People who build and run ultra-high-vacuum chambers keep asking us how to get five type K thermocouples out through one CF40 port. I'd like us to make that feedthrough, about 400 a year. It must not add an error of its own when its chamber end is hotter than its room end. It gets baked to 450 °C and cooled to -100 °C with the plugs off, at 2 K a minute at most.

On the chamber side it goes on a standard ISO 3669 CF40 port: 70 mm flange, 12.7 mm thick, six M6 bolts on a 58.7 mm circle, copper gasket 48.15 x 37 x 2 mm. Pressure inside goes down to 1e-10 mbar, so no trapped gas, and a helium leak under 1e-9 mbar l/s. Whatever enters the chamber has to pass a 35 mm bore. The contacts must reach at least 70 mm past the sealing face. Users push 0.056 inch (1.42 mm) sockets onto them or spot-weld wires.

On the air side customers already own the plug: MIL-DTL-5015 size 18, layout 18-1, with 0.056 inch thermocouple sockets and a 1-1/8-18 UNEF nut. It wants a 23.8 mm bore, a 1.5 mm wide key, 20 mm of open depth, and pin tips 8 mm inside the mouth. Eight contacts sit on a 12.7 mm circle with alternating polarity; two sit 5.2 mm apart in line with the key, the one nearer the key positive. Don't stand more than 60 mm off the flange, and leave room for an 18 mm wide ring spanner on every bolt. Somebody will trip over the cable, so it must take 100 N sideways at the mouth and stay tight. Insulation over 1 GΩ at 500 V, please.

**Design reasoning**

**What the wall must not do to the signal**

A type K pair gives about 41 µV/K, and it gives it along the whole length of wire where the temperature changes. If both legs cross the wall in the same metal, that stretch gives nothing, and a 20 K difference across the flange becomes a 20 K error. So each leg crosses in its own alloy, unbroken from plug to chamber: five pins of type KP (Chromel, a nickel-chromium alloy) and five of type KN (Alumel, nearly all nickel).

That choice governs the seal. Glass seals want pins that match the glass in expansion, and these alloys don't. I go for alumina and brazed joints, which also stand the 450 °C bake.

**One ceramic or ten**

The layout puts the nearest contacts 4.07 mm apart. Ten small ceramic tubes in a metal plate, each 3.3 mm across, would leave webs of 0.77 mm and put every pin 0.94 mm from grounded metal. One alumina disc carrying all ten has no grounded metal between the pins, so I take the disc.

Brazing the disc straight into stainless fails on expansion. The two differ by about 10 × 10⁻⁶/K; over 900 K of cooling and a 17.4 mm stem that is 0.16 mm on the diameter, and a thick steel wall would squeeze all of it into the ceramic. A Kovar sleeve follows alumina far better, and a 0.5 mm wall yields where it doesn't. The atmosphere hardly loads it: hoop stress is 0.1 MPa × 9.25 / 0.5 = 1.9 MPa.

The mismatch moves to where Kovar meets the 304L flange. At 450 °C it is 13 × 10⁻⁶ × 430 K × 9.25 mm = 0.05 mm on the radius. I cut a trench 2.5 mm wide and 4 mm deep round the port, which leaves a lip 0.5 mm thick, as thin as the sleeve. The two lips are TIG welded across their ends and flex together. The weld is on the vacuum side, so the narrow gap behind it opens to air and traps nothing.

**Where the ceramic sits**

With its caps level with the flange's air face, the ceramic would leave 42 mm of bare pin for the plug to find. I raise it on a 32 mm sleeve, so 14.7 mm of pin stands above the caps. A pin that short is (42/14.7)³, about 23 times, stiffer. The weld is then 28.5 mm from the ceramic, well away from its heat. From mouth to cap tops there is 22.7 mm of open depth.

The disc has a 17.42 mm stem in the sleeve's 17.5 mm bore, and a 23.4 mm head that rests on the sleeve's end. The atmosphere pushes it inward with π/4 × 18.5² × 0.1 = 27 N, which presses the head onto its seat and doesn't peel the braze.

The pins grow faster than alumina, so none is brazed to it directly. Each passes a 1.7 mm bore with 0.14 mm round it, open to the chamber, and is held only in a small Kovar cap above. The cap has a 0.35 mm wall between its two brazes, which gives. Each cap stands on a boss 1 mm high. Between the nearest cap brims there is 1.27 mm of air, or 1.07 mm if filler runs to the boss edges, with 2.8 mm of creepage.

**Keeping the cable's tug off the seal**

100 N at the mouth is 5 N·m at the flange's air face. If the receptacle stood on the ceramic header, 6.2 N·m would reach the vacuum weld and put 50 MPa in the sleeve, on top of the bake strain. So the plug gets its own path: a 304L shell on a 304L adapter, seated 3 mm deep in the flange. These seal nothing. The weakest section is the adapter's neck, 20.45 mm outside and 18.8 inside: 5000 N·mm / 240 mm³ = 21 MPa. Shell and ceramic stay 0.2 mm apart all round.

The adapter's collar is 31.7 mm across, which leaves 13.5 mm to each bolt axis for a 9 mm spanner radius. Its spigot centres the header jig first and the shell afterwards.

The key is a separate rib, 28 mm long. Its tail runs 1.9 mm into a keyway in the ceramic's head, so the shell seats in one position only and the polarity can't be turned.

**Long legs in the chamber**

The pins are 133.5 mm long and hang 117 mm below their brazes. At that length 0.2 N at the tip closes the 2.65 mm between neighbours (3EIδ/L³). An alumina spacer 15.8 mm across holds them apart, about 56 mm past the sealing face. Two opposite negative pins are crimped either side of it, and it floats 0.5 mm between the crimps. No glue or fastener goes into the vacuum.

**Making 400 a year**

That volume suits bar work, and no metal part repays a die. Flange, adapter, sleeve, caps and shell are turned. A ball mill cuts the root of the knife edge, which asks for R0.75 there; at the depth of the gasket's face, 1 mm, the recess is still 48.21 mm across, which clears the 48.15 mm copper. The disc is pressed, fired, ground where it is brazed and round its head, and metallised. The spacer stays as fired, so its holes have play. The key is laser cut from 1.5 mm sheet. Sleeve and caps are nickel plated, except at the sleeve's weld end. The pins stay bare; a silver-copper filler with palladium wets them.

I buy the thermocouple wire, certified by lot, and the filler rings. Gasket, bolts, plug and sockets are the user's.

**Order of assembly**

1. Clean every piece; nothing is washed once joined.
2. Stack sleeve, disc, caps and pins in a graphite jig placed by the keyway. Try each pin with a magnet, which draws only the negative ones.
3. Braze all 21 joints in one vacuum furnace run near 920 °C, then leak test. The finished knife edge never sees the furnace.
4. Seat the adapter and stitch weld it by laser on the air side.
5. Lower the header in from the air side and weld the lips from the vacuum side.
6. Weld the key in the shell, drop the shell over the header and weld its foot.
7. Thread on the spacer and crimp the two pins.

**Check against the brief**

- CF40 port: met; 69.9 mm across, 12.7 thick, six 6.7 mm holes on 58.7.
- 35 mm bore: met; the widest thing inside is 15.8 mm.
- Reach of 70 mm: met, 78.8 mm on all ten pins.
- Height under 60 mm: met, 50 mm.
- Spanner room: met, with 4.5 mm to spare.
- Plug: thread, contact layout and polarity as asked; open depth met at 22.7 mm, pin tips 8 mm in. Bore, key and pins are to be tried on a real plug.
- Chamber sockets: met; 1.42 mm ends with at least 19.7 mm clear below the crimps. They are bare alloy, so wires can be spot-welded on too.
- 100 N sideways: to be tested, with a leak test afterwards. The neck is strong enough at 21 MPa, where 304L yields at about 170, but the length and depth of the stitches are still to be set. They see about 15 N/mm as a full seam and 30 if half is welded, or 60 MPa at 0.5 mm of fusion.
- No trapped gas: met; pin bores and caps open to the chamber.
- Leak rate, 1e-10 mbar and insulation: to be tested on each lot's units.
- 450 °C: to be tested. I estimate under 40 N per mm of seam at the lip weld, and the lip ends yield a little. Their fatigue life has to be worked out before release, for a number of bakes still to be asked of the buyer, and first parts are bake-cycled at 2 K a minute and leak tested.
- -100 °C: to be tested. Kovar can change phase in deep cold, so first parts are leak tested after a cold hold too.
- No added error: to be tested with the two ends at different temperatures. Each leg is unbroken, but over the 1.6 mm brazed into its cap other metals lie alongside and shunt a little of its voltage. It also hangs on the wire order: ordinary nichrome and plain nickel would lose roughly a third of any temperature difference.

Two trade-offs remain. A leaking braze can't be repaired, so the unit is exchanged. And ordinary size 16 sockets are too wide to grip these pins.

design.py (build123d, millimetres) builds the pieces and their assembly, and ends with product, the parts list, where each made piece names the folder of its shop programs. Its other words: bodies: what moves as one, the first standing still; joins: how the copies of a body hold; order: each copy with the way it comes from, and how far; stands: false if it is held, hung or bolted down; mounted: what a wall, door or bench holds; set: formed after fitting; part_of: the larger machine; yearly: how many are made in a year; spec: the ratings, loads, sizes and flows of such a product.

FILE: design.py
"""Five-pair type K thermocouple feedthrough with a ten-pin receptacle, on a CF40 flange."""
from math import cos, pi, radians, sin, tan

from build123d import *


# Flange: CF40 (ISO 3669), sealing face on z = 0
FLANGE_D, FLANGE_T, FLANGE_CHAMFER = 69.9, 12.7, 0.7
BOLT_CIRCLE, BOLT_HOLE, BOLTS = 58.7, 6.7, 6
EDGE = 0.2  # broken edges
LINE_W, LINE_DEPTH = 0.5, 0.15  # line round the rim, as fine as the narrowest blade
RECESS_D, FLOOR = 48.3, 1.2  # seat of the CF40 copper gasket
KNIFE_D, KNIFE_DEPTH, KNIFE_FLANK, KNIFE_BACK = 41.9, 0.65, 20, 70  # CF40 knife edge
ROOT_DEPTH = KNIFE_DEPTH + (RECESS_D - KNIFE_D) / 2 * tan(radians(KNIFE_FLANK))
ROOT_FILLET = 0.75  # where flank meets wall, as large as the smallest ball mill and clear of the gasket
KNIFE_FOOT_D = KNIFE_D - 2 * (FLOOR - KNIFE_DEPTH) / tan(radians(KNIFE_BACK))
LEAK_W, LEAK_DEPTH, LEAK_ANGLE = 2, 1.4, 30  # two leak-test grooves, midway between bolts
PORT_D = 18.6  # takes the sleeve
SOCKET_D, SOCKET_DEPTH = 20.5, 3  # takes the adapter on the air side
LIP, TRENCH_W, TRENCH_DEPTH = 0.5, 2.5, 4  # the weld lip is as thin as the sleeve, and flexes with it in a bake
TRENCH_R = PORT_D / 2 + LIP + TRENCH_W / 2

# Play on the diameter
SPIGOT_PLAY = 0.05  # at both ends of the adapter
SLEEVE_PLAY = 0.1  # outlasts plating and furnace
SEAT_PLAY = 0.08  # with the coats on, the braze gap is about 0.04 a side when the filler flows
HEAD_PLAY = 0.4  # the shell grows and bends without touching the ceramic

# Adapter: carries the shell and the plug's loads to the flange and seals nothing; the flange's face is z = 0
COLLAR_D, COLLAR_Z, COLLAR_T, COLLAR_FILLET = 31.7, 7, 2.4, 0.4
ADAPTER_H = COLLAR_Z + COLLAR_T
NECK_D, NECK_BORE = SOCKET_D - SPIGOT_PLAY, 18.8
CONE_Z, CONE_D = 1.5, 29.4
SPIGOT_H, SPIGOT_BORE = 1.5, 22  # centres the shell

# Sealing sleeve: a thin tube from the weld lip, on z = 0, to the insulator; held by its weld alone, it grows freely
SLEEVE_D, SLEEVE_H = PORT_D - SLEEVE_PLAY, 32
SEAT_D = SLEEVE_D - 2 * LIP

# Shell: taken as a MIL-DTL-5015 size 18 receptacle (try bore, key and pins on a plug), foot on z = 0
SHELL_H, SHELL_D, SHELL_BORE = 40.6, 27.8, 23.8
FOOT_D, FOOT_T, FOOT_CHAMFER, FOOT_FILLET = 30.4, 1.7, 0.4, 0.6
BODY_H, STEP_H, RELIEF_D = 24.4, 0.5, 26.4
THREAD_D, THREAD_PITCH = 1.125 * 25.4, 25.4 / 18  # 1-1/8-18 UNEF-2A
CREST_D = 28.5  # class 2A allows 28.32 to 28.54
THREAD_FROM, THREAD_TO, THREAD_CHAMFER = 30.1, 37.1, 0.7
THREAD_BACK = (CREST_D - RELIEF_D) / 2  # runs out into the relief at 45 degrees
MOUTH_CHAMFER = 0.7
NOTCH_W, NOTCH_DEPTH = 1.7, 2
SPIGOT_D = SHELL_BORE - SPIGOT_PLAY

# Key: a rib that is welded along the bore, and placed by its tab in the notch
KEY_W, KEY_H, KEY_SETBACK, KEY_BEVEL = 1.5, 1, 0.4, 1.2
KEY_L = 28  # runs on into the insulator's keyway, so the shell goes on one way only
KEY_ANGLE = 125  # from the first bolt hole
KEY_TAB_H, KEY_TAB_L = (RELIEF_D - SHELL_BORE) / 2, NOTCH_DEPTH - KEY_SETBACK

# Insulator: its stem, from z = 0, is brazed into the sleeve; the atmosphere holds its head on the sleeve's end
STEM_D, STEM_H, INSULATOR_CHAMFER = SEAT_D - SEAT_PLAY, 3.5, 0.4
HEAD_D, HEAD_T = SHELL_BORE - HEAD_PLAY, 3
KEYWAY_W, KEYWAY_DEPTH = KEY_W + 0.3, 1.1  # also sets the braze jig, and so the polarity
BOSS_FOOT_D, BOSS_D, BOSS_H = 3.3, 3, 1  # one under each cap: 2.8 of creepage between neighbours at least
INSULATOR_T = STEM_H + HEAD_T + BOSS_H
PIN_ROOM = 1.7  # the pin grows freely in this bore, which vents to the chamber

# Seal caps
CAP_D, CAP_H, CAP_BORE, CAP_RELIEF = 2.4, 2.8, 1.5, 1.2
BRIM_D, BRIM_T = 2.8, 0.3  # its fillet stays on the boss

# Pins: taken as insert layout 18-1, eight on a circle and two in line with the key
PIN_D = 1.42  # for the 0.056 inch sockets of five-pair thermocouple plugs; ordinary size 16 sockets are too wide
POSITIVE_WIRE, NEGATIVE_WIRE = "type KP, Chromel", "type KN, Alumel"
PIN_L, PIN_SETBACK = 133.5, 8
PIN_CIRCLE, OUTER_PINS, INNER_PITCH = 12.7, 8, 5.2
PIN_ANGLES = [(k + 0.5) * 360 / OUTER_PINS for k in range(OUTER_PINS)]
PINS = [(PIN_CIRCLE / 2 * cos(a), PIN_CIRCLE / 2 * sin(a)) for a in map(radians, PIN_ANGLES)]
PINS += [(INNER_PITCH / 2, 0), (-INNER_PITCH / 2, 0)]
LEGS = {"Positive pin": (0, 2, 4, 6, 8), "Negative pin": (1, 5), "Plain negative pin": (3, 7, 9)}  # places in PINS

# Spacer: kept between crimps on two opposite outer pins; the flats lie radially, so the pliers come in from outside
SPACER_D, SPACER_T, SPACER_HOLE, SPACER_FROM_END = 15.8, 1.5, 1.55, 21.5
CRIMP_T, CRIMP_L, CRIMP_GAP = 0.8, 1.5, 0.25  # the jaws stay clear of the ceramic
CRIMP_W = CRIMP_T + pi * (PIN_D**2 - CRIMP_T**2) / 4 / CRIMP_T  # keeps the wire's section

# Heights above the sealing face
SHELL_AT = FLANGE_T + ADAPTER_H
INSULATOR_AT = FLOOR + SLEEVE_H - STEM_H
CAP_AT = INSULATOR_AT + INSULATOR_T
MOUTH_AT = SHELL_AT + SHELL_H
PIN_AT = MOUTH_AT - PIN_SETBACK - PIN_L
ROLL = -7

UP = (Align.CENTER, Align.CENTER, Align.MIN)


def circle(part, d, z):
    """The round edge of diameter d at height z."""
    return [e for e in part.edges().filter_by(GeomType.CIRCLE) if abs(e.radius - d / 2) + abs(e.arc_center.Z - z) < 1e-3]


def make_flange():
    with BuildPart() as flange:
        Cylinder(FLANGE_D / 2, FLANGE_T, align=UP)
        chamfer(flange.edges().filter_by(GeomType.CIRCLE), FLANGE_CHAMFER)
        with BuildSketch(Plane.XZ):  # gasket recess with the knife edge, relief round the weld lip, line round the rim
            Polygon((0, 0), (RECESS_D / 2, 0), (RECESS_D / 2, ROOT_DEPTH),
                    (KNIFE_D / 2, KNIFE_DEPTH), (KNIFE_FOOT_D / 2, FLOOR), (0, FLOOR), align=None)
            with Locations((TRENCH_R, FLOOR + TRENCH_DEPTH / 2)):
                Rectangle(TRENCH_W, TRENCH_DEPTH)
            with Locations((FLANGE_D / 2, FLANGE_T / 2)):
                Rectangle(2 * LINE_DEPTH, LINE_W)
        revolve(axis=Axis.Z, mode=Mode.SUBTRACT)
        fillet(circle(flange, RECESS_D, ROOT_DEPTH), ROOT_FILLET)
        with Locations((0, 0, FLANGE_T)):
            CounterBoreHole(PORT_D / 2, SOCKET_D / 2, SOCKET_DEPTH)
        chamfer(circle(flange, PORT_D, FLANGE_T - SOCKET_DEPTH), EDGE)
        for face in (Plane.XY.offset(FLANGE_T), Plane.XY.rotated((180, 0, 0))):
            with Locations(face), PolarLocations(BOLT_CIRCLE / 2, BOLTS):
                CounterSinkHole(BOLT_HOLE / 2, BOLT_HOLE / 2 + EDGE, counter_sink_angle=90)
        with BuildSketch():  # leak-test grooves, which stop short of the knife edge
            with PolarLocations((RECESS_D + FLANGE_D) / 4, 2, LEAK_ANGLE):
                SlotCenterToCenter((FLANGE_D - RECESS_D) / 2, LEAK_W)
        extrude(amount=LEAK_DEPTH, mode=Mode.SUBTRACT)
    return flange.part


def make_adapter():
    with BuildPart() as adapter:
        with BuildSketch(Plane.XZ):
            Polygon((NECK_BORE / 2, -SOCKET_DEPTH), (NECK_D / 2, -SOCKET_DEPTH), (NECK_D / 2, CONE_Z), (CONE_D / 2, COLLAR_Z),
                    (COLLAR_D / 2, COLLAR_Z), (COLLAR_D / 2, ADAPTER_H), (SPIGOT_D / 2, ADAPTER_H),
                    (SPIGOT_D / 2, ADAPTER_H + SPIGOT_H), (SPIGOT_BORE / 2, ADAPTER_H + SPIGOT_H), (NECK_BORE / 2, CONE_Z), align=None)
        revolve(axis=Axis.Z)
        fillet(circle(adapter, COLLAR_D, COLLAR_Z) + circle(adapter, COLLAR_D, ADAPTER_H), COLLAR_FILLET)
        chamfer(circle(adapter, NECK_D, -SOCKET_DEPTH), EDGE)
    return adapter.part


def make_sleeve():
    with BuildPart() as sleeve:
        Cylinder(SLEEVE_D / 2, SLEEVE_H, align=UP)
        Hole(SEAT_D / 2)
        chamfer(circle(sleeve, SEAT_D, SLEEVE_H), EDGE)  # clears the corner under the insulator's head, and fills with braze
    return sleeve.part


def make_insulator(stock=0):
    """stock: left as fired on the stem, under and round the head and on the bosses, to be ground off."""
    with BuildPart() as insulator:
        Cylinder(STEM_D / 2 + stock, STEM_H, align=UP)
        with Locations((0, 0, STEM_H - stock)):
            Cylinder(HEAD_D / 2 + stock, HEAD_T + stock, align=UP)
        rims = insulator.edges().filter_by(GeomType.CIRCLE).sort_by(Axis.Z)
        chamfer([rims[0], rims[-1]], INSULATOR_CHAMFER + stock)
        with Locations((HEAD_D / 2, 0)):
            Box(2 * KEYWAY_DEPTH, KEYWAY_W, INSULATOR_T, align=UP, mode=Mode.SUBTRACT)
        with Locations(Plane.XY.offset(STEM_H + HEAD_T)), Locations(*PINS):
            Cone(BOSS_FOOT_D / 2, (BOSS_D - stock * (BOSS_FOOT_D - BOSS_D) / BOSS_H) / 2, BOSS_H + stock, align=UP)
            Hole(PIN_ROOM / 2)
    return insulator.part


def make_cap():
    with BuildPart() as cap:
        Cylinder(CAP_D / 2, CAP_H, align=UP)
        Cylinder(BRIM_D / 2, BRIM_T, align=UP)
        Hole(CAP_BORE / 2)
        Cylinder(PIN_ROOM / 2, CAP_RELIEF, align=UP, mode=Mode.SUBTRACT)  # a thin wall yields between the two brazes
    return cap.part


def make_shell():
    with BuildPart() as shell:
        with BuildSketch(Plane.XZ):
            Polygon((SHELL_BORE / 2, 0), (FOOT_D / 2, 0), (FOOT_D / 2, FOOT_T), (SHELL_D / 2, FOOT_T),
                    (SHELL_D / 2, BODY_H), (RELIEF_D / 2, BODY_H + STEP_H), (RELIEF_D / 2, THREAD_FROM),
                    (CREST_D / 2, THREAD_FROM + THREAD_BACK), (CREST_D / 2, THREAD_TO - THREAD_CHAMFER),
                    (RELIEF_D / 2, THREAD_TO), (RELIEF_D / 2, SHELL_H), (SHELL_BORE / 2, SHELL_H), align=None)
        revolve(axis=Axis.Z)
        fillet(circle(shell, SHELL_D, FOOT_T), FOOT_FILLET)
        chamfer(circle(shell, FOOT_D, FOOT_T), FOOT_CHAMFER)
        chamfer(circle(shell, RELIEF_D, SHELL_H), MOUTH_CHAMFER)
        chamfer(circle(shell, SHELL_BORE, SHELL_H) + circle(shell, SHELL_BORE, 0), EDGE)
        with Locations((SHELL_BORE / 2, 0, SHELL_H - NOTCH_DEPTH)):
            Box(SHELL_BORE / 2, NOTCH_W, NOTCH_DEPTH, align=UP, mode=Mode.SUBTRACT)
    return shell.part


def make_key():
    """x points outward from the shell's bore, y along it from the floor of the notch."""
    with BuildPart() as key:
        with BuildSketch() as outline:
            with Locations((0, KEY_TAB_L)):
                Rectangle(KEY_H, KEY_L, align=Align.MAX)
            Rectangle(KEY_TAB_H, KEY_TAB_L, align=Align.MIN)
            chamfer(outline.vertices().group_by(Axis.X)[-1].sort_by(Axis.Y)[-1], KEY_BEVEL)
        extrude(amount=KEY_W / 2, both=True)
    return key.part


def make_positive_pin():
    with BuildPart() as pin:
        with BuildSketch(Plane.XZ):
            with Locations((0, PIN_L / 2)):
                SlotOverall(PIN_L, PIN_D, rotation=90)
            split(bisect_by=Plane.YZ)
        revolve(axis=Axis.Z)
    return pin.part


def make_plain_negative_pin():
    return make_positive_pin()


def make_negative_pin():
    with BuildPart() as pin:
        add(make_plain_negative_pin())
        for z in (SPACER_FROM_END - CRIMP_GAP - CRIMP_L, SPACER_FROM_END + SPACER_T + CRIMP_GAP):
            with Locations((0, 0, z)):
                Cylinder(PIN_D, CRIMP_L, align=UP, mode=Mode.SUBTRACT)
            with BuildSketch(Plane.XY.offset(z)):
                SlotOverall(CRIMP_W, CRIMP_T)
            extrude(amount=CRIMP_L)
    return pin.part


def make_spacer():
    with BuildPart() as spacer:
        Cylinder(SPACER_D / 2, SPACER_T, align=UP)
        chamfer(spacer.edges().filter_by(GeomType.CIRCLE), EDGE)
        with Locations(*PINS):
            Hole(SPACER_HOLE / 2)
    return spacer.part


if __name__ == "__main__":
    port = Location((0, 0, FLANGE_D / 2), (90, 0, ROLL))  # the air side points to -y
    keyed = port * Rot(0, 0, KEY_ANGLE)
    cap, positive_pin, negative_pin = make_cap(), make_positive_pin(), make_negative_pin()
    plain_negative_pin = make_plain_negative_pin()
    assembly = Compound(children=[
        port * make_flange(),  # Flange-1
        port * Pos(0, 0, FLANGE_T) * make_adapter(),  # Adapter-1
        port * Pos(0, 0, FLOOR) * make_sleeve(),  # Sleeve-1
        keyed * Pos(0, 0, INSULATOR_AT) * make_insulator(),  # Insulator-1
        *[keyed * Pos(x, y, CAP_AT) * cap for x, y in PINS],  # Cap
        *[keyed * Pos(*PINS[k], PIN_AT) * positive_pin for k in LEGS["Positive pin"]],  # Positive pin
        *[keyed * Location((*PINS[k], PIN_AT), PIN_ANGLES[k]) * negative_pin for k in LEGS["Negative pin"]],  # Negative pin
        *[keyed * Pos(*PINS[k], PIN_AT) * plain_negative_pin for k in LEGS["Plain negative pin"]],  # Plain negative pin
        keyed * Pos(0, 0, SHELL_AT) * make_shell(),  # Shell-1
        keyed * Location((SHELL_BORE / 2, 0, MOUTH_AT - NOTCH_DEPTH), (90, 0, 0)) * make_key(),  # Key-1
        keyed * Pos(0, 0, PIN_AT + SPACER_FROM_END) * make_spacer(),  # Spacer-1
    ])

AIR, VACUUM = [0, -1, 0], [0, 1, 0]
cap_names = [f"Cap-{k + 1}" for k in range(len(PINS))]
pin_names = [f"{leg}-{places.index(k) + 1}" for k in range(len(PINS)) for leg, places in LEGS.items() if k in places]

product = {
    "name": "Five-pair type K thermocouple feedthrough on a CF40 flange",
    "yearly": 400,
    "pieces": {
        "Flange": {"folder": "flange", "material": "stainless steel 304L", "finish": "stainless steel"},
        "Adapter": {"folder": "adapter", "material": "stainless steel 304L", "finish": "stainless steel"},
        "Sleeve": {"folder": "sleeve", "material": "nickel alloy Kovar", "finish": "nickel"},
        "Insulator": {"folder": "insulator", "material": "ceramic Al2O3", "finish": "white ceramic"},
        "Cap": {"folder": "cap", "material": "nickel alloy Kovar", "finish": "nickel"},
        "Positive pin": {"folder": "positive_pin", "wire": POSITIVE_WIRE, "material": "nichrome", "finish": "bare metal"},
        "Negative pin": {"folder": "negative_pin", "wire": NEGATIVE_WIRE, "material": "nickel alloy 200", "finish": "bare metal",
                         "set": True},
        "Plain negative pin": {"folder": "plain_negative_pin", "wire": NEGATIVE_WIRE, "material": "nickel alloy 200",
                               "finish": "bare metal"},
        "Shell": {"folder": "shell", "material": "stainless steel 304L", "finish": "stainless steel",
                  "threads": [{"male": True, "d": THREAD_D, "pitch": THREAD_PITCH,
                               "from": [0, 0, THREAD_TO], "to": [0, 0, THREAD_FROM]}]},
        "Key": {"folder": "key", "material": "stainless steel 304L", "finish": "stainless steel"},
        "Spacer": {"folder": "spacer", "material": "ceramic Al2O3", "finish": "white ceramic"},
    },
    "bodies": {"feedthrough": ["Flange-1"]},
    "joins": [  # filler rings and weld beads are left undrawn
        # 21 joints in one run of the vacuum furnace at 920 C, after a hold at 750 C that relieves the Kovar;
        # silver-copper with 15% palladium wets the freshly ground and cleaned pins, in place of plating them
        ["Insulator-1", "Sleeve-1", "braze"],
        *[[name, "Insulator-1", "braze"] for name in cap_names],
        *[[*pair, "braze"] for pair in zip(pin_names, cap_names)],
        ["Sleeve-1", "Flange-1", "weld"],  # the only vacuum weld: TIG across the ends of both thin lips, on the vacuum side
        ["Adapter-1", "Flange-1", "weld"],  # by laser, in stitches on the air side
        ["Key-1", "Shell-1", "weld"],  # fused at the tab; spot welded along the rib on a slotted mandrel, with no bead in the bore
        ["Shell-1", "Adapter-1", "weld"],  # by laser, round the foot
        # no heads: the spacer floats between two flats pinched into each of these pins
        *[[pin_names[k], "Spacer-1", "stake"] for k in LEGS["Negative pin"]],
    ],
    "order": [
        {"group": "header", "steps": [  # air side up, in a graphite jig on the insulator's head and keyway that centres pins and caps
            {"put": ["Sleeve-1"]},
            {"put": ["Insulator-1"], "from": AIR, "travel": 15},
            {"put": cap_names, "from": AIR, "travel": 15},
            {"put": pin_names, "from": AIR, "travel": PIN_L}]},  # each place is tried with a magnet, which draws the negative legs only
        {"put": ["Flange-1"]},
        {"put": ["Adapter-1"], "from": AIR, "travel": 15},
        {"put": ["@header"], "from": AIR, "travel": PIN_L},  # a jig on the spigot holds it centred, and flush with the weld lip
        {"group": "receptacle", "steps": [
            {"put": ["Shell-1"]},
            {"put": ["Key-1"], "from": AIR, "travel": SHELL_H}]},
        {"put": ["@receptacle"], "from": AIR, "travel": SHELL_H},  # seats only with the key in the insulator's keyway
        {"put": ["Spacer-1"], "from": VACUUM, "travel": 30},
    ],
    "stands": False, "mounted": ["Flange-1"], "part_of": "vacuum chamber",
    "spec": {
        "mates": [["Flange-1", "CF40 flange", [0, 0, FLANGE_D / 2], VACUUM], ["Shell-1", "1-1/8-18 UNEF"]],
        "vacuum": ["Flange-1", "Sleeve-1", "Insulator-1", "Spacer-1", *cap_names, *pin_names],
        "mbar": 1e-10, "bar": 1, "bake_c": 450, "range_c": [-100, 450],
        "size": [FLANGE_D, PIN_L + PIN_SETBACK, FLANGE_D], "grams": 420,
        "loads": [{"in": "Sleeve-1", "bar": 1},  # acts from outside
                  {"on": "Insulator-1", "newtons": 32, "way": VACUUM},  # the atmosphere, with a margin
                  {"on": "Shell-1", "newtons": 100, "way": [0, 0, -1], "at": [0, -MOUTH_AT, FLANGE_D / 2]}],  # a tug on the plug
    },
}
